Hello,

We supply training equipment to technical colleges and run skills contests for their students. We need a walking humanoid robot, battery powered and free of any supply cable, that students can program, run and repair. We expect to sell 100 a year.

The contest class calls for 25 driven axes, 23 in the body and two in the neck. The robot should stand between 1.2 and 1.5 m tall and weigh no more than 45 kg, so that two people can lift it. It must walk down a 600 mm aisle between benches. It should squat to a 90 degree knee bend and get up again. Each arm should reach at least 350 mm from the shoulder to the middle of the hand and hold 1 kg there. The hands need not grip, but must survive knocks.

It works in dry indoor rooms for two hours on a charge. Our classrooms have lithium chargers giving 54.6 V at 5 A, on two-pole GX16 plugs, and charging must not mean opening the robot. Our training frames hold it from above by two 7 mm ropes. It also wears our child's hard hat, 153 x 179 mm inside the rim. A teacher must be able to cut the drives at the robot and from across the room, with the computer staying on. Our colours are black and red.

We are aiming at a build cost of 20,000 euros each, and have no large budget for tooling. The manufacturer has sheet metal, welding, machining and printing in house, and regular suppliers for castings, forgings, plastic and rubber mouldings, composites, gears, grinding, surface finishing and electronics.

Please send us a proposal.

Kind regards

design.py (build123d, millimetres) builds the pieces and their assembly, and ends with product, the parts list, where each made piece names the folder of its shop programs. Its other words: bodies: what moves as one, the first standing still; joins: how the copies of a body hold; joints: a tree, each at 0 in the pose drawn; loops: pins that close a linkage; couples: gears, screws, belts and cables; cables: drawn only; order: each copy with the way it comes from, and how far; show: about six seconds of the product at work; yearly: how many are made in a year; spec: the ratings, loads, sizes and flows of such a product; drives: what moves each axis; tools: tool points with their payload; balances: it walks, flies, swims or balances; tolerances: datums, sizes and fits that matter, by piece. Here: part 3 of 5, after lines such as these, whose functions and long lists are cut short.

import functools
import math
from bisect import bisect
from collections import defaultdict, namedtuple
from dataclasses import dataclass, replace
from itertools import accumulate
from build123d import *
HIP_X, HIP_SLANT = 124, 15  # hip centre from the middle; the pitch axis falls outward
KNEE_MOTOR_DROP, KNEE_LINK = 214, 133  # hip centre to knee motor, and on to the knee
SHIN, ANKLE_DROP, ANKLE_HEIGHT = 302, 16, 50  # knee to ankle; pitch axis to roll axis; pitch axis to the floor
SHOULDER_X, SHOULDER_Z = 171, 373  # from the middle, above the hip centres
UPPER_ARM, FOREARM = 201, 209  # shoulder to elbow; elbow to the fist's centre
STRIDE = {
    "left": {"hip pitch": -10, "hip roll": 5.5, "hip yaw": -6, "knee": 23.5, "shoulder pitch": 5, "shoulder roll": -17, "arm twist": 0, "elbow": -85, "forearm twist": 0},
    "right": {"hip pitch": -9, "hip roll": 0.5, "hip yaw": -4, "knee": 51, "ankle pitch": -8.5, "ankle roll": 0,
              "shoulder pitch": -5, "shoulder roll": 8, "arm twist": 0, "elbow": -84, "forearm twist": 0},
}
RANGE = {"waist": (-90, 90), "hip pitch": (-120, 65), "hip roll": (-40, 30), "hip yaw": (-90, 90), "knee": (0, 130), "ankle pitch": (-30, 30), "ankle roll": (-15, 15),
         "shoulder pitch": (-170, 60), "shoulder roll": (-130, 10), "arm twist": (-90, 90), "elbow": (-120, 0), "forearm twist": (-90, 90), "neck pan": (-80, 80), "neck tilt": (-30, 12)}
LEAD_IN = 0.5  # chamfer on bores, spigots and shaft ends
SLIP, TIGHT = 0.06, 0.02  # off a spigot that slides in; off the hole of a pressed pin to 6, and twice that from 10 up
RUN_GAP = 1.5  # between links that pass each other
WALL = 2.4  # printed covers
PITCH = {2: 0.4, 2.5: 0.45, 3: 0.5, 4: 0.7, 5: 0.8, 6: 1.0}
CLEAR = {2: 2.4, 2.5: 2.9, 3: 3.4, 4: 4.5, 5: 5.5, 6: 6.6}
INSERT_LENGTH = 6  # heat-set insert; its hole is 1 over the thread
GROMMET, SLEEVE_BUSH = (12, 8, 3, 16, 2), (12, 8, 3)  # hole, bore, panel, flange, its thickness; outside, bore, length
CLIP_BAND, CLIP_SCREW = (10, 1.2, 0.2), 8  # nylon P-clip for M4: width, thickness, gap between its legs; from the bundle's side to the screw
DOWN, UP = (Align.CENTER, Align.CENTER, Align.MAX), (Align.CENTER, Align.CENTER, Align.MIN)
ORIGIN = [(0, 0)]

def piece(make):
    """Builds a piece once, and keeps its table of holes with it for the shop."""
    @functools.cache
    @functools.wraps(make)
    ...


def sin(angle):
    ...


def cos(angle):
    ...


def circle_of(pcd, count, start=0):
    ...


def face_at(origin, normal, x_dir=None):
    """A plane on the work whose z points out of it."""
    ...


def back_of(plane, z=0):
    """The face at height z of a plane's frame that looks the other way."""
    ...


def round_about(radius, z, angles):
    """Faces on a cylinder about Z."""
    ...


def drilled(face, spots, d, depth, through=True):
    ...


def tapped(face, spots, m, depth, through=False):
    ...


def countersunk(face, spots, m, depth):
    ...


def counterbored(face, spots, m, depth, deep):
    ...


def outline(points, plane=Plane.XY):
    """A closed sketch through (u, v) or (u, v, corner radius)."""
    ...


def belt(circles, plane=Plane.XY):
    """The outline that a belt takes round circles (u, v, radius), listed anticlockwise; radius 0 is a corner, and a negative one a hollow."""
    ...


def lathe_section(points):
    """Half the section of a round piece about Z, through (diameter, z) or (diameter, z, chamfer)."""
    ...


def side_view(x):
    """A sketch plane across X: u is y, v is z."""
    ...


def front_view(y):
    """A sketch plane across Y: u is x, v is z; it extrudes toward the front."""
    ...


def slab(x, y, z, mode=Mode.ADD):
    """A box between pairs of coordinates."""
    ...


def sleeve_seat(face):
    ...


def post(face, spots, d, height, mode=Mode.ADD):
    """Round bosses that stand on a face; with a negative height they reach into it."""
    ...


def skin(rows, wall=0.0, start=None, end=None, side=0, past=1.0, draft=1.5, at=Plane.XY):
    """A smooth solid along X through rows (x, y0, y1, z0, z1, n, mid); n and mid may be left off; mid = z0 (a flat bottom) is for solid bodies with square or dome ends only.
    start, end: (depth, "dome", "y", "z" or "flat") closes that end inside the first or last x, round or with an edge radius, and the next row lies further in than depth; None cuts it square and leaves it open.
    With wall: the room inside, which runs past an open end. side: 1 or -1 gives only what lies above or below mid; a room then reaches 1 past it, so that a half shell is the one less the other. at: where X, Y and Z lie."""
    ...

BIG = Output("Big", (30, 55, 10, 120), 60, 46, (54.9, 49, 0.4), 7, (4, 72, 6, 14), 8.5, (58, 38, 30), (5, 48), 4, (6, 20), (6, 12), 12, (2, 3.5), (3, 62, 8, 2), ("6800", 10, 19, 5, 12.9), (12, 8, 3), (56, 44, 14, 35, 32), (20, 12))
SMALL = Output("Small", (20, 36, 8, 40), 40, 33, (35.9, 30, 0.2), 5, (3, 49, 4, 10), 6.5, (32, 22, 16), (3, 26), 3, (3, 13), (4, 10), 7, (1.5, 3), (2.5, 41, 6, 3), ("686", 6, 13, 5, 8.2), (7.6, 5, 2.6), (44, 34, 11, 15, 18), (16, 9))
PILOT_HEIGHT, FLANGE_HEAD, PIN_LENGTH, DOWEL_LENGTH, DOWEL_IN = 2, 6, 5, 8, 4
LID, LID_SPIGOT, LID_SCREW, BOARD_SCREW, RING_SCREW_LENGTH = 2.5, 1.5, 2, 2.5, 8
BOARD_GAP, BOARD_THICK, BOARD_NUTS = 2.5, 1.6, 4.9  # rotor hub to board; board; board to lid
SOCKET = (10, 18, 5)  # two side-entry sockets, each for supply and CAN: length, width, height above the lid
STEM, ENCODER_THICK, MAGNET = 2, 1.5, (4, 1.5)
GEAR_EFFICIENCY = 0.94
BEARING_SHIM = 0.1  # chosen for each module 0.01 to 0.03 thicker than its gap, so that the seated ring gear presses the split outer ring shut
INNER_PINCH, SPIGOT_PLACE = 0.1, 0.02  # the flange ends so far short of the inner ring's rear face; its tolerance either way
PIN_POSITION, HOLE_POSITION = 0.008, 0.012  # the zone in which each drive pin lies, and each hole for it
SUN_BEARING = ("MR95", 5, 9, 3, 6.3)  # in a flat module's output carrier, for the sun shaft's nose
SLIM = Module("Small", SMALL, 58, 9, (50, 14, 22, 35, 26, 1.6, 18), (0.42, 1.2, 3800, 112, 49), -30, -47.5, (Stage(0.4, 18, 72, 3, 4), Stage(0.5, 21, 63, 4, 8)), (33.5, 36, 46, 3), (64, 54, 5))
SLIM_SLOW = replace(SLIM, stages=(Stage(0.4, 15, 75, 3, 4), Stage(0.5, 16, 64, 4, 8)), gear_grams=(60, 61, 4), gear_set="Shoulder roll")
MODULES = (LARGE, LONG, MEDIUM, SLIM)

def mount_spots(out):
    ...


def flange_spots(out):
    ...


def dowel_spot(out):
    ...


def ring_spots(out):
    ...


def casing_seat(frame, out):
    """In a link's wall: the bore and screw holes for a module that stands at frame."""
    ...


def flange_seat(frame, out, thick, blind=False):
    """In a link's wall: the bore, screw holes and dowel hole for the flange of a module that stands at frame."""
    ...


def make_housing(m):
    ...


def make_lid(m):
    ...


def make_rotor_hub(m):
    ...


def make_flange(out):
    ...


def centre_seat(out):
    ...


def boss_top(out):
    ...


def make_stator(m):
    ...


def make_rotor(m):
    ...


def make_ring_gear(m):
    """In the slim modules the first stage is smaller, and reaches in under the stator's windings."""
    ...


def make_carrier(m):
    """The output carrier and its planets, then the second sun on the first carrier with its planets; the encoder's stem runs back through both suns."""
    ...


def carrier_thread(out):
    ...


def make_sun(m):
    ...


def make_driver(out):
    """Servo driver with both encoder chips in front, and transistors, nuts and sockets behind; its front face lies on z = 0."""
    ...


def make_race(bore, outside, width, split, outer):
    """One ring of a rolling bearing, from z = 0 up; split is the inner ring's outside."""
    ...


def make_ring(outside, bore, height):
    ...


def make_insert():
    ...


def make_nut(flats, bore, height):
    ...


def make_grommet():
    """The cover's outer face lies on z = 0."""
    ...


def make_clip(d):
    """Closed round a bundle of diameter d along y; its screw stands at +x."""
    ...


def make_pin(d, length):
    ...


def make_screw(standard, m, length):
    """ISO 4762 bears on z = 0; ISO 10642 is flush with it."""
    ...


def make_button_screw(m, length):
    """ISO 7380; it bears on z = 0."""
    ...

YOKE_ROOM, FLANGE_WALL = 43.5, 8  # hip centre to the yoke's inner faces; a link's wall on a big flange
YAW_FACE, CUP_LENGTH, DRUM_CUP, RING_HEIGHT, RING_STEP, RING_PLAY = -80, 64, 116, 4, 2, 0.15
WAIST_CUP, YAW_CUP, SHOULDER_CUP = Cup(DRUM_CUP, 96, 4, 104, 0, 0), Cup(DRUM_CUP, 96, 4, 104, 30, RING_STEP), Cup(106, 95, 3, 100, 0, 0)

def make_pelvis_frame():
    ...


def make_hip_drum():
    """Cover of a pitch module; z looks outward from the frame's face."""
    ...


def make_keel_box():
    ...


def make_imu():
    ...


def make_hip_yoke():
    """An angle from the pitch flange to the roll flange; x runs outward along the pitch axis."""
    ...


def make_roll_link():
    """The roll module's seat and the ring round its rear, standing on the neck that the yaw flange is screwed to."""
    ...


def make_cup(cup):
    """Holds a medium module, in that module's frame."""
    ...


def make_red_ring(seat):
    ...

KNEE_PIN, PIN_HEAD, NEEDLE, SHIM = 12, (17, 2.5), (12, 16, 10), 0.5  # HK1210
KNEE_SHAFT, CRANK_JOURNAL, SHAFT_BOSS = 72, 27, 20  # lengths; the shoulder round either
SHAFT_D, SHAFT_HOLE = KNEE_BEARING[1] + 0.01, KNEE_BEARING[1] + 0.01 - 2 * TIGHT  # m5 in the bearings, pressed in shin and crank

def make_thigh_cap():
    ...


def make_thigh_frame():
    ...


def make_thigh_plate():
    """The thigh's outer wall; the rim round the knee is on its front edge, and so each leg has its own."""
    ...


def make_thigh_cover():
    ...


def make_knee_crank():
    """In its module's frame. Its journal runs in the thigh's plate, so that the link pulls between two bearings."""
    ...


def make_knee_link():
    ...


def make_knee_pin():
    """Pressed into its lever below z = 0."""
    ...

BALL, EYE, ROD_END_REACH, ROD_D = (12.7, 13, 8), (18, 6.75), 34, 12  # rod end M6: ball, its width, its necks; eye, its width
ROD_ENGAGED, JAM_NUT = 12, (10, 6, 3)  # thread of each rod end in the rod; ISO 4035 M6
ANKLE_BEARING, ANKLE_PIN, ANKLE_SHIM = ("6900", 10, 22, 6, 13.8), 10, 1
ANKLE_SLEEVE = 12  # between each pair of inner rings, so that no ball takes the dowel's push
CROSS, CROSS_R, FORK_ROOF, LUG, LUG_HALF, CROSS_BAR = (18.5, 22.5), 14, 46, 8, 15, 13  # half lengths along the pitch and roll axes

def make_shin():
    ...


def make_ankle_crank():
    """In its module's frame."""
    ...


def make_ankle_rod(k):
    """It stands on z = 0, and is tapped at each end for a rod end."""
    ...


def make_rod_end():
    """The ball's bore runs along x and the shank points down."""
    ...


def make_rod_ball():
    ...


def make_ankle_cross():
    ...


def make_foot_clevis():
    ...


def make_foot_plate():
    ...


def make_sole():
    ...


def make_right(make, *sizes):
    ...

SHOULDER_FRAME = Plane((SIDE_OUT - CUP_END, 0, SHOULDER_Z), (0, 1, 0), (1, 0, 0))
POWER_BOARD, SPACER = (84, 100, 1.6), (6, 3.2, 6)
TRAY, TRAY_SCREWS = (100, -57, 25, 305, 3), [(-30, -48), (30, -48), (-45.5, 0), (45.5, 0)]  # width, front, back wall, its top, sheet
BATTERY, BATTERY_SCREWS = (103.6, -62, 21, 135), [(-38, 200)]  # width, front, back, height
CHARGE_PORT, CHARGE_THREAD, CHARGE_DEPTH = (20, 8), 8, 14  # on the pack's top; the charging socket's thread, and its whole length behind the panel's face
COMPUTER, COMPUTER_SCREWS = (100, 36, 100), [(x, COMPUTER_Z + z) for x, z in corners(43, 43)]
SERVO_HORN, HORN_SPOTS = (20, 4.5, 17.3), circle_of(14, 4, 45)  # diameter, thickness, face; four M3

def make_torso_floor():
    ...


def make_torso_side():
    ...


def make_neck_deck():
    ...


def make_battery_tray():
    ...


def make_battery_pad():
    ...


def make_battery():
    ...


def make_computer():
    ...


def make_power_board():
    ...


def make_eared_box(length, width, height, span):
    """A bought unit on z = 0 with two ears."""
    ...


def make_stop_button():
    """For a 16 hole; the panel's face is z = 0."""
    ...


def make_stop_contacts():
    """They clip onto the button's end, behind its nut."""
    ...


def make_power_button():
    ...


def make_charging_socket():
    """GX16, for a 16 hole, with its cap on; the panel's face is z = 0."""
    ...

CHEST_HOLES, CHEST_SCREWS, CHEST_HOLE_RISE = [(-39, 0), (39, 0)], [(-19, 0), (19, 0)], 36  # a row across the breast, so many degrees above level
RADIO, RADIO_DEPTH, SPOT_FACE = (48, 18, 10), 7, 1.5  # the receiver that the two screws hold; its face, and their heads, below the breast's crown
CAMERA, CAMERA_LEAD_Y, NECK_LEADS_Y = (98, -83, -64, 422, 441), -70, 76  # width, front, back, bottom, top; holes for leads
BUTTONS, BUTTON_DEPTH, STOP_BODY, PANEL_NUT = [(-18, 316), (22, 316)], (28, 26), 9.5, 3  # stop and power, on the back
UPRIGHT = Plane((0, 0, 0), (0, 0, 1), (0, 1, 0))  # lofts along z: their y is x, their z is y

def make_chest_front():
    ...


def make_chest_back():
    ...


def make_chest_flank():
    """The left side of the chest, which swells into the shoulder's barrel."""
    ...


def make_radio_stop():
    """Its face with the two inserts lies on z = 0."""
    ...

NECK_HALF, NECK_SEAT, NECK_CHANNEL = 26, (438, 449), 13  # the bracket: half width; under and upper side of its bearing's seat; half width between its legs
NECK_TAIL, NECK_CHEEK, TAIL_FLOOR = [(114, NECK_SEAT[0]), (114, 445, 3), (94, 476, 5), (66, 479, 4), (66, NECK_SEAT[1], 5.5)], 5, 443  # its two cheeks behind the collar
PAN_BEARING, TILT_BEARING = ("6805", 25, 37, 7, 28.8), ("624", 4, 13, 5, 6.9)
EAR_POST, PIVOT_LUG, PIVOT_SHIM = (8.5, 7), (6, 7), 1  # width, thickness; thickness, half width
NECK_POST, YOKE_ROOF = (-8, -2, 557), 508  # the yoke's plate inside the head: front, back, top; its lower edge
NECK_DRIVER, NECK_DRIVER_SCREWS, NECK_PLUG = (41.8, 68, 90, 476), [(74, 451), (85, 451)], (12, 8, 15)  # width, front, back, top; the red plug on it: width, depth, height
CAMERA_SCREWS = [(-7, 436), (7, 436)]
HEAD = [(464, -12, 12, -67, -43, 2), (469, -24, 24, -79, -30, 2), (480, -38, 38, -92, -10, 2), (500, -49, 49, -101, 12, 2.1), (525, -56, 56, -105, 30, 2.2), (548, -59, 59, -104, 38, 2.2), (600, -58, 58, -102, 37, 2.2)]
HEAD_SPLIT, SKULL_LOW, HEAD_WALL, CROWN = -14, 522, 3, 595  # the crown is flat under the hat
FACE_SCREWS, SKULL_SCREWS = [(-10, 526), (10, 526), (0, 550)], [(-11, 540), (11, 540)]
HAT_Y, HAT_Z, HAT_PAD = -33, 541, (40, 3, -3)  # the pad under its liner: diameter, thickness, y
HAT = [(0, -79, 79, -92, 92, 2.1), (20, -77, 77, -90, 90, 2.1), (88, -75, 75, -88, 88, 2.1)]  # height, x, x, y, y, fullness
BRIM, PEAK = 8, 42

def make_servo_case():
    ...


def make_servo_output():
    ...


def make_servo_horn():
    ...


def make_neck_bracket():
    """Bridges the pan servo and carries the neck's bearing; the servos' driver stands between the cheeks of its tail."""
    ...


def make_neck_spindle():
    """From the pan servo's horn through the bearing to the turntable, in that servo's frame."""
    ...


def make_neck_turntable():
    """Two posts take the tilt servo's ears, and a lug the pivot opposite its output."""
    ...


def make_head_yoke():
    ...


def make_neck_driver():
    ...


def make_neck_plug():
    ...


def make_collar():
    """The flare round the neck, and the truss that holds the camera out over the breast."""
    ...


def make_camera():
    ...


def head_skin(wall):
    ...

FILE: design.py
def head_half(front):
    """In a builder: the face or the skull, with bosses that reach the neck's post."""
    with BuildPart(mode=Mode.PRIVATE) as bosses:
        post(front_view(NECK_POST[0] if front else NECK_POST[1]), FACE_SCREWS if front else SKULL_SCREWS, 10 if front else 11, 120 if front else -60)
        add(head_skin(WALL / 2), mode=Mode.INTERSECT)
    with BuildPart(mode=Mode.PRIVATE) as room:
        add(head_skin(HEAD_WALL))
        slab((-80, 80), (-130, 80), (HEAD[0][0], CROWN - HEAD_WALL), Mode.INTERSECT)
    add(head_skin(0))
    add(room.part, mode=Mode.SUBTRACT)
    if front:
        extrude(outline([(-130, 440), (-40, 440), (-36, 480), (HEAD_SPLIT, SKULL_LOW), (HEAD_SPLIT, CROWN), (-130, CROWN)], Plane.YZ), 80, both=True, mode=Mode.INTERSECT)
    else:
        slab((-80, 80), (HEAD_SPLIT + 0.3, 80), (SKULL_LOW, CROWN), Mode.INTERSECT)
    add(bosses.part)


@piece
def make_face_shell():
    with BuildPart() as face:
        head_half(True)
        jaw = face.faces().filter_by(GeomType.PLANE).filter_by(lambda f: f.normal_at().Y > 0.5 and f.center().Z < SKULL_LOW)
        fillet([edge for edge in jaw.edges() if edge.length > 20], 0.8)
        drilled(face_at((0, NECK_POST[0], 0), (0, 1, 0), (-1, 0, 0)), FACE_SCREWS, 4, INSERT_LENGTH + 2, through=False)
    return face.part


@piece
def make_skull():
    with BuildPart() as skull:
        head_half(False)
        counterbored(face_at((0, 50, 0), (0, 1, 0), (-1, 0, 0)), SKULL_SCREWS, 3, 50 - NECK_POST[1], 50 - NECK_POST[1] - 4)
    return skull.part


@piece
def make_hard_hat():
    """Shell with ridge, brim and peak; its liner's middle lies over the crown of the head. The rim's middle is the origin."""
    (_, _, a, _, b, _), height, crown = HAT[0], HAT[-1][0], CROWN + HAT_PAD[1] - HAT_Z
    dome = functools.partial(skin, end=(height - 22, "dome"), draft=0, at=UPRIGHT)
    with BuildPart() as ridge:
        add(dome([(z * 1.02, x0 - 1.5, x1 + 1.5, y0 - 1.5, y1 + 1.5, n) for z, x0, x1, y0, y1, n in HAT]))
        slab((-13, 13), (-120, 120), (48, 120), Mode.INTERSECT)
    with BuildPart() as hat:
        add(dome(HAT))
        add(ridge.part)
        with BuildSketch(Plane.XY.offset(-1)):
            Ellipse(a + BRIM, b + BRIM)
            with Locations((0, -b - PEAK + 62)):
                Ellipse(68, 62)
        extrude(amount=3.5)
        for angle in (42, 138, 222, 318):  # pockets for the liner's clips
            with Locations(Location((a * cos(angle), b * sin(angle), 0), (0, 0, math.degrees(math.atan2(a * sin(angle), b * cos(angle)))))):
                Box(9, 18, 22, align=UP)
        add(dome(HAT, 2.5, past=3), mode=Mode.SUBTRACT)
        post(Plane.XY.offset(crown), [(0, HAT_PAD[2])], HAT_PAD[0], 3)
        post(Plane.XY.offset(crown), ORIGIN, 16, height - 1 - crown)
    return hat.part
# ---------------------------------------------------------------- arms (origin: the shoulder's or the elbow's centre)
CROSS_SEAT, SEAT_PLATE_R, DISC_D = 28, 30, 84  # the roll and elbow modules' seats from the centre; the disc on the pitch flange
FORK_DROP, FORK_BASE, FORK_CHEEK, FORK_R = 73, 7, 5, 18  # centre to the twist flange
PITCH_FRAME = Plane((SHOULDER_FRAME.origin.X - SHOULDER_X, 0, 0), (0, 1, 0), (1, 0, 0))
DISC_FACE = PITCH_FRAME.origin.X + BIG.face + FLANGE_WALL
CROSS_FRAME = Plane((0, -CROSS_SEAT, 0), (0, 0, 1), (0, -1, 0))
ELBOW_FRAME = Plane((CROSS_SEAT, 0, 0), (0, 1, 0), (1, 0, 0))
TWIST_FRAME = Plane((0, 0, -FORK_DROP - SMALL.face), (0, 1, 0), (0, 0, 1))
BARREL_R, BARREL_END, BARREL_SCREWS = 35, 42, [(-31, -20.5), (-31, 20.5)]
ELBOW_R, ELBOW_END, ELBOW_SCREW, JOG = 32, -45, [(0, 36)], (10, 20, 31)  # the block from plug to seat: inner x, half width, underside
ARM_D, ARM_END_D, ARM_BORE, ARM_END, PLUG = 73, 65, 59, 44, 10  # upper arm at its ring and its end; its end above the elbow
ARM_TUBE_END = ARM_END - UPPER_ARM - TWIST_FRAME.origin.Z
PLUG_ANGLES, SKIRT_ANGLES = (45, 135, 225, 315), range(30, 360, 60)
FOREARM_D, SKIRT, WRIST_WASHER = 69.8, 12, 1.6
FIST_D, FIST_NECK, CORE_D, RIBS = 57, 25.5, 22, range(14, 112, 9)  # the angles of the grooves between the ribs, from the tip
LOAD_HOLE = (6, 4)  # across fist and core, for the cord of a hanging load: diameter, height in the core's groove
WRIST_Z = FIST_NECK - FOREARM - TWIST_FRAME.origin.Z
FOREARM_ROWS = [(FOREARM_D, 0), (FOREARM_D, -SKIRT), (66.5, -38), (65.5, -58), (58, -76), (42, -93), (34, WRIST_Z)]  # diameter, z
FOREARM_WINDOW = (44, -50, -14)
SOCKET_Z = SLIM.lid_z - LID - SOCKET[2] / 2
BARREL_WAY, ELBOW_WAY = face_at((-27, BARREL_END, 0), (0, 1, 0)), face_at((CROSS_SEAT + SOCKET_Z, ELBOW_R + 0.3, 0), (0, 1, 0))  # for the cables
ARM_WAY, FOREARM_WAY = (round_about(radius, SOCKET_Z, [0])[0] for radius in (33.5, 32.7))
HANGING = Plane((0, 0, 0), (0, 0, -1), (1, 0, 0))  # lofts down a fork: their y is y, their z is x
COVER_END = FORK_DROP + 1.2
Fork = namedtuple("Fork", "rows barrel room")
SHOULDER_COVER = Fork([(-30, -48, 42, -30, 30, 5), (6, -48, 42, -33, 33, 4.5), (30, -47, 41, -35, 35, 3.2), (52, -43, 39, -36, 36, 2.4), (COVER_END, -36.5, 36.5, -36.5, 36.5, 2)], BARREL_R,
                      [(0, 0), (0, -36), (-22, -37), (-22, -48), (-60, -56), (-60, 60), (60, 60), (60, -21), (20, -21)])
ELBOW_COVER = Fork([(-35, -46, 46, -35, 35, 7), (4, -46, 46, -35, 35, 6), (30, -45, 44, -34, 34, 3.6), (52, -41, 40, -34, 34, 2.5), (COVER_END, -35, 35, -35, 35, 2)], ELBOW_R,
                   [(0, 0), (-3, -34), (-19, -52.5), (-60, -76), (-60, 60), (60, 60), (60, -18), (20, -18)])
FORK_IN = -CROSS_SEAT - SMALL.face
FORK_FOOT = -26
FORK_SCREWS = [(FORK_IN - FORK_CHEEK, -26), (FORK_FOOT, -68), (FORK_R, -69.5)]  # y of the fork's face and z: two for the cheek's cover, one for the other half


@piece
def make_shoulder_bracket():
    with BuildPart() as bracket:
        post(side_view(DISC_FACE), ORIGIN, DISC_D, -FLANGE_WALL)
        extrude(belt([(0, 0, SEAT_PLATE_R), (DISC_FACE + 4, 25, 0), (DISC_FACE, 25, 0), (DISC_FACE, -25, 0), (DISC_FACE + 4, -25, 0)], front_view(-CROSS_SEAT)), SMALL.seat, dir=(0, -1, 0))
        flange_seat(PITCH_FRAME, BIG, FLANGE_WALL)
        casing_seat(CROSS_FRAME, SMALL)
        countersunk(front_view(-CROSS_SEAT - SMALL.seat), BARREL_SCREWS, 3, SMALL.seat)
    return bracket.part


@piece
def make_shoulder_barrel():
    front, x = -CROSS_SEAT - SMALL.seat, DISC_FACE + 0.4
    with BuildPart() as barrel:
        extrude(belt([(0, 0, BARREL_R), (x, 29, 0), (x, -29, 0)], front_view(BARREL_END)), BARREL_END - front, dir=(0, -1, 0))
        fillet([e for e in barrel.edges().group_by(Axis.Y)[-1] if e.center().X > x + 1], 9)
        with BuildPart(mode=Mode.SUBTRACT) as room:
            extrude(belt([(0, 0, BARREL_R - WALL), (x - 1, 29 - WALL, 0), (x - 1, WALL - 29, 0)], front_view(BARREL_END - WALL)), BARREL_END - front, dir=(0, -1, 0))
            fillet([e for e in room.edges().group_by(Axis.Y)[-1] if e.center().X > x], 9 - WALL)
        for u, v in BARREL_SCREWS:
            slab((u - 4.5, u + 4.5), (-CROSS_SEAT, 12 - CROSS_SEAT), (math.copysign(abs(v) - 4.5, v), math.copysign(28.5, v)))
        drilled(front_view(-CROSS_SEAT), BARREL_SCREWS, 4, INSERT_LENGTH + 1, through=False)
        sleeve_seat(BARREL_WAY)
    return barrel.part


@piece
def make_arm_fork():
    """From the flange of a module across the arm, in front, to that of a module along it, below."""
    out, top = FORK_IN - FORK_CHEEK, FORK_BASE - FORK_DROP
    with BuildPart() as fork:
        extrude(outline([(FORK_IN, 20), (out, 20), (out, -37, 8), (FORK_FOOT, -62, 4), (FORK_FOOT, -FORK_DROP), (20, -FORK_DROP), (20, top), (-19, top, 3.4), (-19, -61, 2), (FORK_IN, -36, 6)], Plane.YZ), FORK_R, both=True)
        extrude(belt([(0, 0, FORK_R), (-FORK_R, -80, 0), (FORK_R, -80, 0)], Plane.XZ), 50, both=True, mode=Mode.INTERSECT)
        extrude(belt([(0, 0, FORK_R), (-FORK_R, -50, 0), (FORK_R, -50, 0)]), 90, both=True, mode=Mode.INTERSECT)
        flange_seat(CROSS_FRAME, SMALL, FORK_CHEEK)
        flange_seat(Plane(TWIST_FRAME.origin, (0, -1, 0), (0, 0, 1)), SMALL, FORK_BASE)
        for (y, z), depth in zip(FORK_SCREWS, (FORK_CHEEK, 6, 6)):
            tapped(face_at((0, y, z), (0, y, 0)), ORIGIN, 3, depth, through=depth == FORK_CHEEK)
    return fork.part


@functools.cache
def fork_skin(cover, wall):
    return skin(cover.rows, wall, start=(-cover.rows[0][0], "y"), draft=0, at=HANGING)


def frozen(cover):
    return cover._replace(rows=tuple(cover.rows), room=tuple(cover.room))


SHOULDER_COVER, ELBOW_COVER = frozen(SHOULDER_COVER), frozen(ELBOW_COVER)

@piece
def make_fork_cover(cover, s):
    """The half of a fork's cover on the flange's side (-1), or the other one (1)."""
    screws = [face_at((0, y, z), (0, s, 0)) for y, z in FORK_SCREWS if y * s > 0]
    with BuildPart() as bosses:
        for face in screws:
            post(face, ORIGIN, 9.5, 30)
        add(fork_skin(cover, WALL / 2), mode=Mode.INTERSECT)
        slab((-10, 10), (-60, 60), (-90, -COVER_END), Mode.SUBTRACT)
    with BuildPart() as half:
        add(fork_skin(cover, 0))
        add(fork_skin(cover, WALL), mode=Mode.SUBTRACT)
        with BuildSketch(front_view(60)):  # room for the barrel, and for its swing
            Circle(cover.barrel + RUN_GAP)
            add(outline(cover.room))
        extrude(amount=60 - FORK_IN - 1, mode=Mode.SUBTRACT)
        slab((-60, 60), (s * 0.1, s * 60), (-90, 60), Mode.INTERSECT)
        add(bosses.part)
        for face in screws:
            counterbored(face.offset(25), ORIGIN, 3, 25, 22)
    return half.part


@piece
def make_upper_arm():
    """A tube round the twist module, in that module's frame."""
    top, seat = SMALL.seat, ARM_D - 2 * RING_STEP
    with BuildPart() as arm:
        with BuildSketch(Plane.XZ):
            with BuildLine():
                Polyline((ARM_END_D / 2, ARM_TUBE_END), (ARM_BORE / 2 + LEAD_IN, ARM_TUBE_END), (ARM_BORE / 2, ARM_TUBE_END + LEAD_IN), (ARM_BORE / 2, -44), (33, -44), (33, -1), (ARM_BORE / 2, -1), (ARM_BORE / 2, 0),
                         (SMALL.pilot / 2 + LEAD_IN, 0), (SMALL.pilot / 2, LEAD_IN), (SMALL.pilot / 2, top), (seat / 2, top), (seat / 2, top - RING_HEIGHT), (ARM_D / 2, top - RING_HEIGHT), (ARM_D / 2, -20))
                TangentArc((ARM_D / 2, -20), (ARM_END_D / 2, ARM_TUBE_END + PLUG), tangent=(0, -1))
                Line((ARM_END_D / 2, ARM_TUBE_END + PLUG), (ARM_END_D / 2, ARM_TUBE_END))
            make_face()
        revolve(axis=Axis.Z)
        countersunk(Plane.XY.offset(top), mount_spots(SMALL), SMALL.mount[0], top)
        for face in round_about(ARM_END_D / 2, ARM_TUBE_END + PLUG / 2, PLUG_ANGLES):
            countersunk(face, ORIGIN, 3, 4.5)
        sleeve_seat(ARM_WAY)
    return arm.part


@piece
def make_elbow_bracket():
    inner, half, under = JOG
    with BuildPart() as bracket:
        revolve(lathe_section([(0, ARM_END - 3), (ARM_END_D, ARM_END - 3), (ARM_END_D, ARM_END), (ARM_BORE - SLIP, ARM_END), (ARM_BORE - SLIP, ARM_END + PLUG, 0.3), (44, ARM_END + PLUG), (44, ARM_END), (0, ARM_END)]), Axis.Z)
        extrude(belt([(0, 0, ARM_END_D / 2), (CROSS_SEAT + SMALL.seat, -half - 2, 0), (CROSS_SEAT + SMALL.seat, half + 2, 0)], Plane.XY.offset(ARM_END - 3)), 3, dir=(0, 0, 1))
        extrude(belt([(0, 0, SEAT_PLATE_R), (half, under, 0), (half, ARM_END - 3, 0), (-half, ARM_END - 3, 0), (-half, under, 0)], side_view(CROSS_SEAT)), SMALL.seat, dir=(1, 0, 0))
        slab((inner, CROSS_SEAT), (-half, half), (under, ARM_END - 3))
        casing_seat(ELBOW_FRAME, SMALL)
        countersunk(side_view(CROSS_SEAT + SMALL.seat), ELBOW_SCREW, 3, CROSS_SEAT + SMALL.seat - inner)
        for face in round_about((ARM_BORE - SLIP) / 2, ARM_END + PLUG / 2, PLUG_ANGLES):
            tapped(face, ORIGIN, 3, 7.6, through=True)
    return bracket.part


@piece
def make_elbow_barrel():
    inner, half, under = JOG
    top = ARM_END - 3.3
    with BuildPart() as barrel:
        post(side_view(ELBOW_END), ORIGIN, 2 * ELBOW_R, CROSS_SEAT - ELBOW_END - 0.3)
        fillet(barrel.edges().sort_by(Axis.X)[0], 3)
        post(Plane.XY, ORIGIN, 54, top)
        post(side_view(ELBOW_END + WALL), ORIGIN, 2 * (ELBOW_R - WALL), 80, Mode.SUBTRACT)
        post(Plane.XY, ORIGIN, 54 - 2 * WALL, top, Mode.SUBTRACT)
        slab((-25.8, inner), (-4.5, 4.5), (under, top))
        slab((-25.2, -22.6), (-9.5, 9.5), (under, top))
        slab((inner, 40), (-half - 0.4, half + 0.4), (20, top), Mode.SUBTRACT)
        drilled(side_view(inner), ELBOW_SCREW, 4, INSERT_LENGTH + 3, through=False)
        sleeve_seat(ELBOW_WAY)
    return barrel.part


@piece
def make_forearm_cap():
    """Seats the forearm's twist module, in that module's frame."""
    top, seat, skirt = SMALL.seat, FOREARM_D - 2 * RING_STEP, FOREARM_D - 2 * WALL - 0.2
    with BuildPart() as cap:
        revolve(lathe_section([(SMALL.pilot, 0, LEAD_IN), (SMALL.pilot, top), (seat, top), (seat, top - RING_HEIGHT), (FOREARM_D, top - RING_HEIGHT), (FOREARM_D, 0), (skirt, 0), (skirt, -SKIRT, LEAD_IN), (ARM_BORE, -SKIRT, 0.3), (ARM_BORE, 0)]), Axis.Z)
        countersunk(Plane.XY.offset(top), mount_spots(SMALL), SMALL.mount[0], top)
        for face in round_about(skirt / 2, -SKIRT / 2, SKIRT_ANGLES):
            tapped(face, ORIGIN, 2.5, 3.1, through=True)
    return cap.part


@piece
def make_forearm():
    width, low, high = FOREARM_WINDOW
    outer = [(d / 2, z) for d, z in FOREARM_ROWS]
    inner = [(d / 2 - WALL, z) for d, z in FOREARM_ROWS[:-1]] + [(FOREARM_ROWS[-1][0] / 2 - WALL + 1, WRIST_Z + 5)]
    skirt = [(r + 0.15, z) for r, z in inner[:2]]  # slides over the cap
    with BuildPart() as forearm:
        with BuildSketch(Plane.XZ):
            with BuildLine():
                Polyline(outer[1], outer[0], *skirt)
                Spline(skirt[1], *inner[2:])
                Polyline(inner[-1], (CLEAR[6] / 2, WRIST_Z + 5), (CLEAR[6] / 2, WRIST_Z), outer[-1])
                Spline(*outer[1:])
            make_face()
        revolve(axis=Axis.Z)
        extrude(outline([(-width / 2, low, 10), (width / 2, low, 10), (width / 2, high, 6), (-width / 2, high, 6)], Plane.YZ), 40, dir=(-1, 0, 0), mode=Mode.SUBTRACT)
        for face in round_about(FOREARM_D / 2, -SKIRT / 2, SKIRT_ANGLES):
            countersunk(face, ORIGIN, 2.5, WALL + 0.5)
        sleeve_seat(FOREARM_WAY)
    return forearm.part


def core_section():
    return [(0, FIST_NECK), (CORE_D, FIST_NECK), (CORE_D, 8), (CORE_D - 6, 8), (CORE_D - 6, 0), (CORE_D, 0), (CORE_D, -8, 2), (0, -8)]


@piece
def make_fist_core():
    with BuildPart() as core:
        revolve(lathe_section(core_section()), Axis.Z)
        tapped(Plane.XY.offset(FIST_NECK), ORIGIN, 6, 13)
        drilled(front_view(-CORE_D / 2), [(0, LOAD_HOLE[1])], LOAD_HOLE[0], CORE_D)
    return core.part


@functools.cache
def fist_ball():
    r = FIST_D / 2
    on = lambda angle, radius=r: (radius * sin(angle), -radius * cos(angle))
    with BuildPart() as ball:
        with BuildSketch(Plane.XZ):
            with BuildLine():
                start = 0
                for angle in RIBS:  # a land, then a groove
                    ThreePointArc(on(start), on((start + angle - 2) / 2), on(angle - 2))
                    Polyline(on(angle - 2), on(angle, r - 0.8), on(angle + 2))
                    start = angle + 2
                ThreePointArc(on(start), on(128), on(142))
                Polyline(on(142), (15, FIST_NECK), (0, FIST_NECK), on(0))
            make_face()
        revolve(axis=Axis.Z)
    return ball.part


@piece
def make_fist():
    with BuildPart() as fist:
        add(fist_ball())
        revolve(lathe_section(core_section()), Axis.Z, mode=Mode.SUBTRACT)
        post(front_view(FIST_D), [(0, LOAD_HOLE[1])], LOAD_HOLE[0], 2 * FIST_D, Mode.SUBTRACT)  # a pin in the mould keeps it open
    return fist.part


# ---------------------------------------------------------------- the bill: every copy, its body and its place
BLACK, RED, BRIGHT, COVER = "#1e1e20 anodised aluminium", "#d8322a anodised aluminium", "aluminium", "#1c1c1e plastic"
pieces, shapes, places = {}, {}, defaultdict(list)
bodies, joins, joints, couples, drives, loops, cables = defaultdict(list), [], [], [], [], [], []
frames, sockets = {}, {}  # where each body's own frame lies; each module's body and frame
bodies["pelvis"] = []


def made(name, make, material, finish, *sizes, **more):
    pieces[name] = {"folder": more.pop("folder", name.lower().replace(" ", "_")), "material": material, "finish": finish, **more}
    shapes[name] = functools.partial(make, *sizes)


def bought(name, what, make, *sizes, **more):
    pieces[name] = {"bought": what, **more}
    shapes[name] = functools.partial(make, *sizes)


def copies(name):
    return [shapes[name]().moved(place) for place in places[name]]


def copy_of(name, body, place):
    places[name].append(place)
    bodies[body].append(f"{name}-{len(places[name])}")
    return bodies[body][-1]


def at(place, *point):
    return [round(v, 4) for v in (place * Pos(*point)).position]


def way(place, *direction):
    return [round(v, 6) for v in (place * Pos(*direction)).position - place.position]


def step(names, place, direction, travel):
    """A step of the order: the copies come from a direction of the given frame."""
    return {"put": names if isinstance(names, list) else [names], "from": way(place, *direction), "travel": travel}


def group(name, steps, place, direction, travel):
    return [{"group": name, "steps": steps}, step("@" + name, place, direction, travel)]


def tapped_hole(m, start, end):
    return {"male": False, "d": m, "pitch": PITCH[m], "from": list(start), "to": list(end)}


def screws(standard, m, length, body, place, face, spots):
    """Screws at the spots of a face of the piece that stands at place, as one step."""
    # Every screw that goes into metal is set with medium thread locker, which is not listed as a join
    name = f"{'Countersunk' if standard == 'ISO10642' else 'Cap'} screw M{m}x{length}"
    bought(name, f"{standard} M{m}x{length}", make_screw, standard, m, length, finish="blackened steel")
    seat = place * face.location
    return step([copy_of(name, body, seat * Pos(*spot)) for spot in spots], seat, (0, 0, 1), length + 2)


def button_screws(m, length, body, place, face, spots):
    """Bright ones, of stainless steel."""
    name, seat = f"Button screw M{m}x{length}", place * face.location
    bought(name, f"ISO7380 M{m}x{length}", make_button_screw, m, length, finish="stainless steel")
    return step([copy_of(name, body, seat * Pos(*spot)) for spot in spots], seat, (0, 0, 1), length + 2)


sunk_screws, cap_screws = functools.partial(screws, "ISO10642"), functools.partial(screws, "ISO4762")


def dowel(d, length, body, place):
    bought(f"Dowel {d}x{length}", f"ISO2338 {d}x{length}", make_pin, d, length)
    return copy_of(f"Dowel {d}x{length}", body, place)


def cable_guard(name, body, place, host, how):
    """A grommet or sleeve in its cover's hole, as one step."""
    ring = copy_of(name, body, place)
    joins.append([ring, host, how])
    return step(ring, place, (0, 0, 1), 8)


def grommet(body, place, face, host):
    return cable_guard("Grommet", body, place * face.location, host, "snap")


def sleeve(body, place, face, host):
    """The arms' slim covers have no room for a grommet's flanges."""
    return cable_guard("Cable sleeve", body, place * face.location * Pos(Z=-SLEEVE_BUSH[2]), host, "glue")


def clip(d, body, place):
    """A P-clip with its washer and screw, which stands at place."""
    bought(f"Cable clip {d}", f"nylon P-clip {d} mm, 10 wide, M4, black", make_clip, d, material="PA6", finish="black plastic", grams=0.6, flexible=True)
    legs = 2 * CLIP_BAND[1] + CLIP_BAND[2]
    return [step(copy_of(f"Cable clip {d}", body, place * Pos(X=-d / 2 - CLIP_SCREW)), place, (0, 0, 1), 10), step(copy_of("Clip washer", body, place * Pos(Z=legs)), place, (0, 0, 1), 10), cap_screws(4, 8, body, place, Plane.XY.offset(legs + 0.8), ORIGIN)]


def ball_bearing(size, outer_body, inner_body, place, kind="BEARING", **more):
    name, bore, outside, width, split = size
    for ring in ("outer", "inner"):
        bought(f"Bearing {name} {ring}", f"{kind} {name}", make_race, bore, outside, width, split, ring == "outer", **more)
    return [copy_of(f"Bearing {name} outer", outer_body, place), copy_of(f"Bearing {name} inner", inner_body, place)]


for out in (BIG, SMALL):
    bore, outside, width, grams = out.bearing
    made(f"{out.name} flange", make_flange, "aluminium 7075-T6", BRIGHT, out)
    for ring, share in (("outer", 0.58), ("inner", 0.42)):
        bought(f"{out.name} output bearing {ring}", f"crossed roller bearing {bore} x {outside} x {width}, split outer ring", make_race, bore, outside, width, (bore + outside) / 2 - 1, ring == "outer",
               material="bearing steel", finish="ground steel", grams=round(grams * share))
    bought(f"{out.name} bearing shim", f"shim ring {out.shim[1]} x {out.shim[0]} x {BEARING_SHIM}, from a set in steps of 0.02", make_ring, *out.shim[:2], BEARING_SHIM,
           material="spring steel", finish="steel", grams=out.shim[2])
    bought(f"{out.name} driver", f"servo driver board 48 V {out.board[3]} A, CAN with switchable terminator, two 14-bit magnetic encoders, two keyed 4-pin sockets", make_driver, out, material="FR4", finish="green", grams=out.board[4],
           threads=[tapped_hole(BOARD_SCREW, (u, v, -BOARD_THICK - BOARD_NUTS), (u, v, -BOARD_THICK)) for u, v in circle_of(out.board[1], 2, 90)])
    bought(f"{out.name} encoder ring", f"encoder magnet ring {out.encoder[0]} x {out.encoder[1]} x {ENCODER_THICK}", make_ring, *out.encoder, ENCODER_THICK, material="bonded neodymium", finish="dark grey", grams=2)
bought("Encoder magnet", f"encoder magnet {MAGNET[0]} x {MAGNET[1]}, magnetised across its diameter", make_pin, *MAGNET, material="sintered neodymium", finish="nickel", grams=0.14)
for m in MODULES:
    made(f"{m.name} housing", make_housing, "aluminium 6061-T6", BLACK, m)
    made(f"{m.name} lid", make_lid, "aluminium 6061-T6", BLACK, m)
    made(f"{m.name} rotor hub", make_rotor_hub, "aluminium 7075-T6", BRIGHT, m)
    motor = f"frameless torque motor {m.motor[0]} x {m.motor[1]}, bore {m.motor[4]}, {m.rating[0]} N m, 48 V, with thermistor"
    bought(f"{m.name} stator", motor, make_stator, m, material="laminated silicon steel and copper", finish="copper", grams=m.rating[3])
    bought(f"{m.name} rotor", motor, make_rotor, m, material="steel ring with neodymium magnets", finish="nickel", grams=m.rating[4])
for m in (*MODULES, SLIM_SLOW):
    reducer = f"planetary reducer set {m.gear[1]} mm, two stages, {m.ratio}:1, output stage with {m.stages[1].planets} planets {m.stages[1].face} wide, ground drive pins placed within {PIN_POSITION}"
    gear = dict(material="case-hardened steel", finish="steel")
    bought(f"{m.gear_set or m.name} ring gear", reducer, make_ring_gear, m, grams=m.gear_grams[0], **gear)
    bought(f"{m.gear_set or m.name} planet carrier", reducer, make_carrier, m, grams=m.gear_grams[1], **gear,
           threads=[tapped_hole(m.out.centre[0], (0, 0, boss_top(m.out)), (0, 0, boss_top(m.out) - carrier_thread(m.out)))])
    bought(f"{m.gear_set or m.name} sun shaft", reducer, make_sun, m, grams=m.gear_grams[2], **gear)
made("Ankle housing", make_housing, "aluminium 6061-T6", BRIGHT, SLIM, folder="small_housing")
tolerances = {}
for out in (BIG, SMALL):
    bore, _, width, _ = out.bearing
    pin_holes = [{"at": [round(u, 3), round(v, 3), PIN_LENGTH / 2 - width], "size": "H7", "position": HOLE_POSITION} for u, v in circle_of(out.pins[1], 3)]
    tolerances[f"{out.name} flange"] = {"datums": [[(bore + out.flange[1]) / 4, 0, 0], [bore / 2, 0, -width / 2]],
                                        "features": [*pin_holes, {"at": [1 - bore / 2, 0, INNER_PINCH - width], "place": SPIGOT_PLACE}]}


def module(m, name, casing, a, output, b, follows):
    """One joint module: its casing at a on one body, its flange at b on the other. Gives the group that is built aside, and the motor's two parts."""
    out, rotor = m.out, f"{name} rotor"
    put = lambda part, body, place, kind=m: copy_of(f"{kind.name} {part}", body, place)
    geared = lambda part, body, place: copy_of(f"{m.gear_set or m.name} {part}", body, place)
    width, thick = out.bearing[2], out.rotor_bearing[3]
    housing = copy_of("Ankle housing", casing, a) if "lower ankle" in name else put("housing", casing, a)
    stator, ring, lid = put("stator", casing, a), geared("ring gear", casing, a), put("lid", casing, a)
    axis = next(j for j in joints if j["name"] == follows)
    sense = round(Vector(axis["axis"]).dot(Vector(way(a, 0, 0, 1)))) * (1 if axis["on"] == casing else -1)
    hub, magnets, sun = put("rotor hub", rotor, a), put("rotor", rotor, a), geared("sun shaft", rotor, a)
    outer, inner = put("output bearing outer", casing, a * Pos(Z=-width), out), put("output bearing inner", output, b * Pos(Z=-width), out)
    shim = put("bearing shim", casing, a * Pos(Z=-width - BEARING_SHIM), out)
    carrier, flange = geared("planet carrier", output, b), put("flange", output, b, out)
    neck = [ball_bearing(out.rotor_bearing, casing, rotor, a * Pos(Z=m.neck_z + k * thick)) for k in reversed(range(m.neck_bearings))]
    nose = [ball_bearing(SUN_BEARING, output, rotor, a * Pos(Z=m.plate_z), "miniature ball bearing", material="bearing steel", finish="ground steel", grams=0.3)] if m.flat else []
    driver, poles = put("driver", casing, a * Pos(Z=m.board_z), out), put("encoder ring", rotor, a * Pos(Z=m.hub_z + 1 - ENCODER_THICK), out)
    magnet = copy_of("Encoder magnet", output, b * Pos(Z=m.hub_z + 0.5 - MAGNET[1]))
    pin = dowel(out.dowel, DOWEL_LENGTH, output, b * Pos(*dowel_spot(out)[0], out.face - DOWEL_IN))
    # A bearing's rings are a light press with retaining compound; the hub is pressed onto the sun's hexagon, which carries the torque.
    joins.extend([[stator, housing, "glue"], [magnets, hub, "glue"], [poles, hub, "glue"], [magnet, carrier, "glue"], [hub, sun, "press"], [pin, flange, "press"],
                  *([ring, bearing[0], "press"] for bearing in neck), *([carrier, bearing[0], "press"] for bearing in nose), *([sun, bearing[1], "press"] for bearing in neck + nose)])
    joints.append({"name": rotor, "type": "hinge", "on": casing, "moves": rotor, "at": at(a, 0, 0, m.neck_z + thick), "axis": way(a, 0, 0, 1)})
    couples.append({"follows": rotor, "drive": follows, "ratio": sense * m.ratio, "between": [sun, carrier], "unit": True})
    sockets[name] = (casing, a, m)
    behind, reach = (0, 0, -1), round(-m.rim_z) + 5
    wheels = group(f"{name} carrier", [{"put": [carrier]}, step(nose[0], a, behind, reach)], a, (0, 0, 1), reach) if nose else [step(carrier, a, (0, 0, 1), reach)]
    gears = [{"put": [ring]}, *(step(bearing, a, behind, 12) for bearing in neck), step(sun, a, (0, 0, 1), reach), *wheels]
    # The rotor is pressed on before the flange is fitted: a mandrel holds the carrier against the sun's end, and no ball takes the push.
    steps = [{"put": [housing]}, step([outer, inner], a, behind, reach), step(shim, a, behind, reach), *group(f"{name} gears", gears, a, behind, reach + 5),
             cap_screws(out.ring_screws[0], RING_SCREW_LENGTH, casing, a, back_of(Plane.XY, -m.wall - out.ring_screws[3]), [(u, -v) for u, v in ring_spots(out)]),
             step(stator, a, behind, reach), *group(f"{name} rotor", [{"put": [hub]}, step(magnets, a, (0, 0, 1), m.motor[1] + 6), step(poles, a, behind, 3)], a, behind, reach),
             step(flange, a, (0, 0, 1), 14), cap_screws(*out.centre, output, b, Plane.XY.offset(centre_seat(out)), ORIGIN), step(pin, a, (0, 0, 1), 6), step(magnet, a, behind, 12),
             *group(f"{name} lid", [{"put": [lid]}, step(driver, a, (0, 0, 1), 20), sunk_screws(BOARD_SCREW, 6, casing, a, back_of(Plane.XY, m.lid_z - LID), circle_of(out.board[1], 2, 90))], a, behind, 12),
             cap_screws(LID_SCREW, 6, casing, a, back_of(Plane.XY, m.rim_z - LID), m.lid_spots)]
    return {"group": f"{name} module", "steps": steps}, [stator, magnets]


def rate(joint, m, motor, gain=1, motors=1, **more):
    """A drive's figures at its joint; gain is that of a linkage behind the module."""
    torque = m.ratio * GEAR_EFFICIENCY * gain * motors
    drives.append({"joint": joint, "by": motor, "rated": round(m.rating[0] * torque, 1), "peak": round(m.rating[1] * torque), "speed": round(m.rating[2] * 6 / m.ratio / gain), "brake": False, **more})


# ---------------------------------------------------------------- the pieces of links and covers
STRONG, PLAIN, PRINT = "aluminium 7075-T6", "aluminium 6061-T6", "PETG"
for name, make, *sizes in (("Pelvis frame", make_pelvis_frame), ("Hip yoke", make_hip_yoke), ("Roll link", make_roll_link), ("Thigh cap", make_thigh_cap), ("Thigh frame", make_thigh_frame),
                           ("Left thigh plate", make_thigh_plate), ("Right thigh plate", make_right, make_thigh_plate), ("Knee crank", make_knee_crank), ("Knee link", make_knee_link),
                           ("Left shin", make_shin), ("Right shin", make_right, make_shin), ("Ankle cross", make_ankle_cross), ("Left foot clevis", make_foot_clevis), ("Right foot clevis", make_right, make_foot_clevis),
                           ("Shoulder bracket", make_shoulder_bracket), ("Elbow bracket", make_elbow_bracket), ("Arm fork", make_arm_fork)):
    made(name, make, STRONG, BLACK, *sizes)
for name, make, *sizes in (("Yaw cup", make_cup, YAW_CUP), ("Shoulder cup", make_cup, SHOULDER_CUP), ("Torso floor", make_torso_floor), ("Torso side", make_torso_side), ("Neck deck", make_neck_deck),
                           ("Neck bracket", make_neck_bracket), ("Neck spindle", make_neck_spindle), ("Neck turntable", make_neck_turntable), ("Head yoke", make_head_yoke),
                           ("Upper arm", make_upper_arm), ("Forearm cap", make_forearm_cap), ("Foot plate", make_foot_plate)):
    made(name, make, PLAIN, BLACK, *sizes)
for name, make, size in (("Waist sleeve", make_cup, WAIST_CUP), ("Thigh ring", make_red_ring, DRUM_CUP - 2 * RING_STEP), ("Upper arm ring", make_red_ring, ARM_D - 2 * RING_STEP), ("Forearm ring", make_red_ring, FOREARM_D - 2 * RING_STEP)):
    made(name, make, PLAIN, RED, size)
for name, make, *sizes in (("Hip drum", make_hip_drum), ("Keel box", make_keel_box), ("Left thigh cover", make_thigh_cover), ("Right thigh cover", make_right, make_thigh_cover), ("Chest front", make_chest_front),
                           ("Chest back", make_chest_back), ("Collar", make_collar), ("Face", make_face_shell), ("Skull", make_skull), ("Shoulder barrel", make_shoulder_barrel), ("Forearm", make_forearm),
                           ("Left chest flank", make_chest_flank), ("Right chest flank", make_right, make_chest_flank), ("Left elbow barrel", make_elbow_barrel), ("Right elbow barrel", make_right, make_elbow_barrel)):
    made(name, make, PRINT, COVER, *sizes)
for joint, cover in (("shoulder", SHOULDER_COVER), ("elbow", ELBOW_COVER)):
    for half, s in (("cheek", -1), ("cuff", 1)):
        made(f"Left {joint} {half}", make_fork_cover, PRINT, COVER, cover, s)
        made(f"Right {joint} {half}", make_right, PRINT, COVER, make_fork_cover, cover, s)
made("Ankle crank", make_ankle_crank, STRONG, BRIGHT)
made("Knee pin", make_knee_pin, "bearing steel 100Cr6", "ground steel")
for name, length in (("Knee shaft", KNEE_SHAFT), ("Crank journal", CRANK_JOURNAL)):
    made(name, make_pin, "alloy steel 42CrMo4", "ground steel", SHAFT_D, length)
for k, name in enumerate(("Long ankle rod", "Short ankle rod")):
    made(name, make_ankle_rod, STRONG, BRIGHT, k)
made("Sole", make_sole, "rubber NR", "black rubber")
made("Battery pad", make_battery_pad, "rubber NR", "black rubber")
made("Fist", make_fist, "rubber NR", "black rubber")
made("Fist core", make_fist_core, PLAIN, BRIGHT)
made("Battery tray", make_battery_tray, "aluminium 5052-H32", BRIGHT)
made("Power board", make_power_board, "FR4", "green")
ROD_END = "male rod end M6 with wide ball, right-hand, bore 6, tilt 19 deg, 6.8 kN"
bought("Rod end", ROD_END, make_rod_end, material="zinc steel", finish="zinc steel", grams=13, threads=[tapped_hole(6, (0, 0, -ROD_END_REACH), (0, 0, 21 - ROD_END_REACH)) | {"male": True}])
bought("Rod end ball", ROD_END, make_rod_ball, material="bearing steel", finish="chrome", grams=6)
bought("Needle bearing", "drawn cup needle bearing HK1210, 12 x 16 x 10", make_ring, NEEDLE[1], NEEDLE[0] + 0.02, NEEDLE[2], material="bearing steel", finish="steel", grams=4.6)
bought("Knee shim", "shim ring DIN 988 12 x 18 x 0.5", make_ring, 18, KNEE_PIN + 0.1, SHIM, material="spring steel", finish="steel", grams=0.6)
bought("Ankle shim", "spacer ring 10 x 13 x 1", make_ring, 13, ANKLE_PIN + 0.1, ANKLE_SHIM, material="spring steel", finish="steel", grams=0.4)
for name, half, grams in zip(("Ankle pitch sleeve", "Ankle roll sleeve"), CROSS, (6.5, 8.5)):
    length = 2 * (half - ANKLE_BEARING[3])
    bought(name, f"spacer sleeve {ANKLE_PIN} x {ANKLE_SLEEVE} x {length:g}", make_ring, ANKLE_SLEEVE, ANKLE_PIN + 0.1, length, material="steel", finish="steel", grams=grams)
bought("Jam nut", "ISO4035 M6", make_nut, *JAM_NUT, finish="stainless steel")
bought("Clip washer", "ISO7089 M4", make_ring, 9, 4.3, 0.8, finish="blackened steel")
bought("Wrist washer", "large washer ISO7093 M6, 18 x 1.6", make_ring, 18, 6.4, WRIST_WASHER, material="zinc steel", finish="zinc steel", grams=2.8)
bought("Grommet", "rubber grommet for a 12 mm hole, 12 x 8, 3 mm panel", make_grommet, material="rubber", finish="black rubber", grams=1, flexible=True)
bought("Cable sleeve", "rubber sleeve 12 x 8 x 3", make_ring, *SLEEVE_BUSH, material="rubber", finish="black rubber", grams=0.2)
bought("Hat pad", "self-adhesive hook-and-loop pad, 40 round", make_pin, *HAT_PAD[:2], material="PA6", finish="black plastic", grams=1.5)
bought("Insert", f"INSERT M3x{INSERT_LENGTH}", make_insert, finish="brass")
bought("Board spacer", "nylon spacer sleeve 6 x 3.2 x 6", make_ring, *SPACER, material="PA6", finish="white plastic", grams=0.2)
bought("Inertial unit", "inertial unit, 6 axes, CAN with terminator, 12 V", make_imu, material="aluminium", finish="#c0281e paint", grams=12)
bought("Battery", "lithium-ion pack 13S2P 48 V 9.6 Ah with protection board, thermistor, 60 A fuse, 5 A charging port with fuse and blocking diode, and two M4 inserts in its case", make_battery, material="cells in an ABS case", finish="#202226 plastic", grams=2300,
       threads=[tapped_hole(4, (s * BATTERY[0] / 2, *BATTERY_SCREWS[0]), (s * (BATTERY[0] / 2 - 9), *BATTERY_SCREWS[0])) for s in (1, -1)])
bought("Computer", "embedded computer 12 V 25 W with heat sink, fan and radio link", make_computer, material="aluminium", finish="dark grey paint", grams=320,
       threads=[tapped_hole(3, (x, TRAY[2] + TRAY[4], z), (x, TRAY[2] + TRAY[4] + 7, z)) for x, z in COMPUTER_SCREWS])
bought("Contactor", "DC contactor 48 V 80 A, 12 V coil", make_eared_box, 44, 36, 24, 60, material="PBT", finish="black plastic", grams=110)
bought("Bus interface", "USB interface with five CAN channels with switchable terminators, 5 V 1 W", make_eared_box, 48, 24, 12, 60, material="ABS", finish="#2040a0 plastic", grams=35)
bought("Radio stop", "radio stop receiver 12 V with relay contact and two M4 inserts in its case", make_radio_stop, material="ABS", finish="black plastic", grams=15,
       threads=[tapped_hole(4, (*spot, 0), (*spot, 2 - RADIO[2])) for spot in CHEST_SCREWS])
NECK_SERVO, SERVO_RATING = "hobby servo standard 60 g, digital, 270 deg, 2 N m, with round aluminium horn", {"rated": 0.66, "peak": 2, "speed": 375}
bought("Servo case", NECK_SERVO, make_servo_case, material="pa6, glass-filled", finish="#232b36 plastic", grams=58.8)
bought("Servo output", NECK_SERVO, make_servo_output, material="brass", finish="brass", grams=1.2)
bought("Servo horn", NECK_SERVO, make_servo_horn, material="aluminium", finish=RED, grams=3.3, threads=[tapped_hole(3, (*spot, SERVO_HORN[2]), (*spot, SERVO_HORN[2] - SERVO_HORN[1])) for spot in HORN_SPOTS])
SERVO_DRIVER = "driver for two servos, CAN with terminator, 48 V in, 6.8 V 6 A out, with keyed plugs and two M3 inserts in its case"
bought("Neck driver", SERVO_DRIVER, make_neck_driver, material="ABS", finish="black plastic", grams=38,
       threads=[tapped_hole(3, (NECK_HALF - NECK_CHEEK, *spot), (NECK_HALF - NECK_CHEEK - 7, *spot)) for spot in NECK_DRIVER_SCREWS])
bought("Neck plug", SERVO_DRIVER, make_neck_plug, material="PA6", finish="red plastic", grams=1.5)

bought("Pivot shim", "spacer ring 4 x 6.5 x 1", make_ring, 6.5, TILT_BEARING[1] + 0.1, PIVOT_SHIM, material="spring steel", finish="steel", grams=0.2)
STOP, POWER = "emergency stop for a 16 hole, head 30, turn to release, 2 NC, 60 V 3 A", "latching push switch for a 16 hole, 60 V 3 A"
panel_thread = lambda male, end: [{"male": male, "d": 16, "pitch": 1, "from": [0, 0, 0], "to": [0, 0, end]}]
bought("Stop button", STOP, make_stop_button, material="PA6", finish="red plastic", grams=11, threads=panel_thread(True, -STOP_BODY))
bought("Stop contacts", STOP, make_stop_contacts, material="PA6", finish="grey plastic", grams=5)
bought("Power button", POWER, make_power_button, material="stainless steel", finish="steel", grams=16, threads=panel_thread(True, -15))
bought("Charging socket", "panel socket GX16 for a 16 hole, two poles, 125 V 7 A, with cap", make_charging_socket, material="zinc alloy", finish="nickel", grams=10, threads=panel_thread(True, -CHARGE_THREAD))
bought("Panel nut", "panel nut M16 x 1", make_nut, 19, 16, PANEL_NUT, material="brass", finish="nickel", grams=2.4, threads=panel_thread(False, PANEL_NUT))
bought("Depth camera", "stereo depth camera, USB, 5 V 3 W", make_camera, material="aluminium", finish="#26282c paint", grams=75,
       threads=[tapped_hole(3, (x, CAMERA[2], z), (x, CAMERA[2] - 5.5, z)) for x, z in CAMERA_SCREWS])
bought("Hard hat", "child's hard hat with liner", make_hard_hat, material="ABS", finish="#ffd400 plastic", grams=170)

# ---------------------------------------------------------------- joints, and the order of assembly
X, Y, Z, MINUS_X, MINUS_Y, MINUS_Z = (1, 0, 0), (0, 1, 0), (0, 0, 1), (-1, 0, 0), (0, -1, 0), (0, 0, -1)
SIDES = {"left": 1, "right": -1}
# As in a person, a limb has its whole range once its neighbour has made way: on the other side or not, which joint, and its angle as for the left.
MAKES_WAY = {"hip roll": (True, "hip roll", -38), "hip pitch": (False, "shoulder roll", -70), "arm twist": (False, "shoulder pitch", -60)}
SHOULDER_PEAK = 35  # N m: the driver limits the pitch module to what the arm's forks bear


def turned(axis, angle):
    return Location((0, 0, 0), axis, angle)


def hip_axis(s):
    return (cos(HIP_SLANT), 0, -s * sin(HIP_SLANT))


def left_shin_frame(pelvis):
    pose = STRIDE["left"]
    return (pelvis * Pos(HIP_X, 0, 0) * turned(hip_axis(1), pose["hip pitch"]) * turned(Y, pose["hip roll"]) * turned(Z, pose["hip yaw"])
            * Pos(Z=-KNEE_MOTOR_DROP - KNEE_LINK) * turned(X, pose["knee"]))


upward = Vector(way(left_shin_frame(Location()).inverse(), *Z))
STRIDE["left"] |= {"ankle pitch": math.degrees(math.atan2(-upward.Y, upward.Z)), "ankle roll": math.degrees(math.asin(upward.X))}
stance = left_shin_frame(Location()) * Pos(Z=-SHIN) * turned(X, STRIDE["left"]["ankle pitch"]) * Pos(Z=-ANKLE_DROP)
frames["pelvis"] = Pos(Z=ANKLE_HEIGHT - ANKLE_DROP - stance.position.Z)


def hinge(name, on, moves, centre, axis, angle, limits=None):
    frames[moves] = frames[on] * Pos(*centre) * turned(axis, angle)
    joints.append({"name": name, "type": "hinge", "on": on, "moves": moves, "at": at(frames[moves]), "axis": way(frames[moves], *axis)})
    if limits:
        joints[-1]["range"] = [round(v - angle, 2) for v in limits]
    return frames[moves]


def axis_of(side, name, on, moves, centre, axis):
    low, high = RANGE[name]
    limits = (-high, -low) if side == "right" and not axis[0] else (low, high)
    place = hinge(f"{side} {name}", on, f"{side} {moves}", centre, axis, STRIDE[side][name], limits)
    if name in MAKES_WAY:
        other, first, angle = MAKES_WAY[name]
        limb = next(k for k in SIDES if (k != side) == other)
        joints[-1]["after"] = {f"{limb} {first}": angle * (SIDES[limb] if "roll" in first else 1) - STRIDE[limb][first]}
    return place


def drive(m, joint, casing, a, output, b, **limit):
    """A module that turns its joint directly."""
    steps, motor = module(m, joint, casing, a, output, b, joint)
    rate(joint, m, motor, **limit)
    return steps


def seated(steps, m, body, frame, path=None):
    """The steps that push a finished module into its seat and screw it there."""
    out, name = m.out, "@" + steps["group"]
    put = {"put": [name], "path": path} if path else step(name, frame, MINUS_Z, round(-m.lid_z) + 20)
    return [steps, put, sunk_screws(out.mount[0], out.mount[3], body, frame, Plane.XY.offset(out.seat), mount_spots(out))]


def flange_screws(out, body, frame, thick):
    return sunk_screws(out.bolts[0], (thick + FLANGE_HEAD) // 2 * 2, body, frame, Plane.XY.offset(out.face + thick), flange_spots(out))


def radial_screws(m, length, body, place, faces):
    return [sunk_screws(m, length, body, place, face, ORIGIN) for face in faces]


def inserts(body, place, face, spots, host):
    names = [copy_of("Insert", body, place * face.location * Pos(u, v)) for u, v in spots]
    joins.extend([name, host, "press"] for name in names)  # knurled, and melted in with a hot tip
    return step(names, place * face.location, Z, 6)


def ringed(name, body, frame, top, host):
    ring = copy_of(name, body, frame * Pos(Z=top - RING_HEIGHT))
    joins.append([ring, host, "glue"])
    return step(ring, frame, Z, 14)
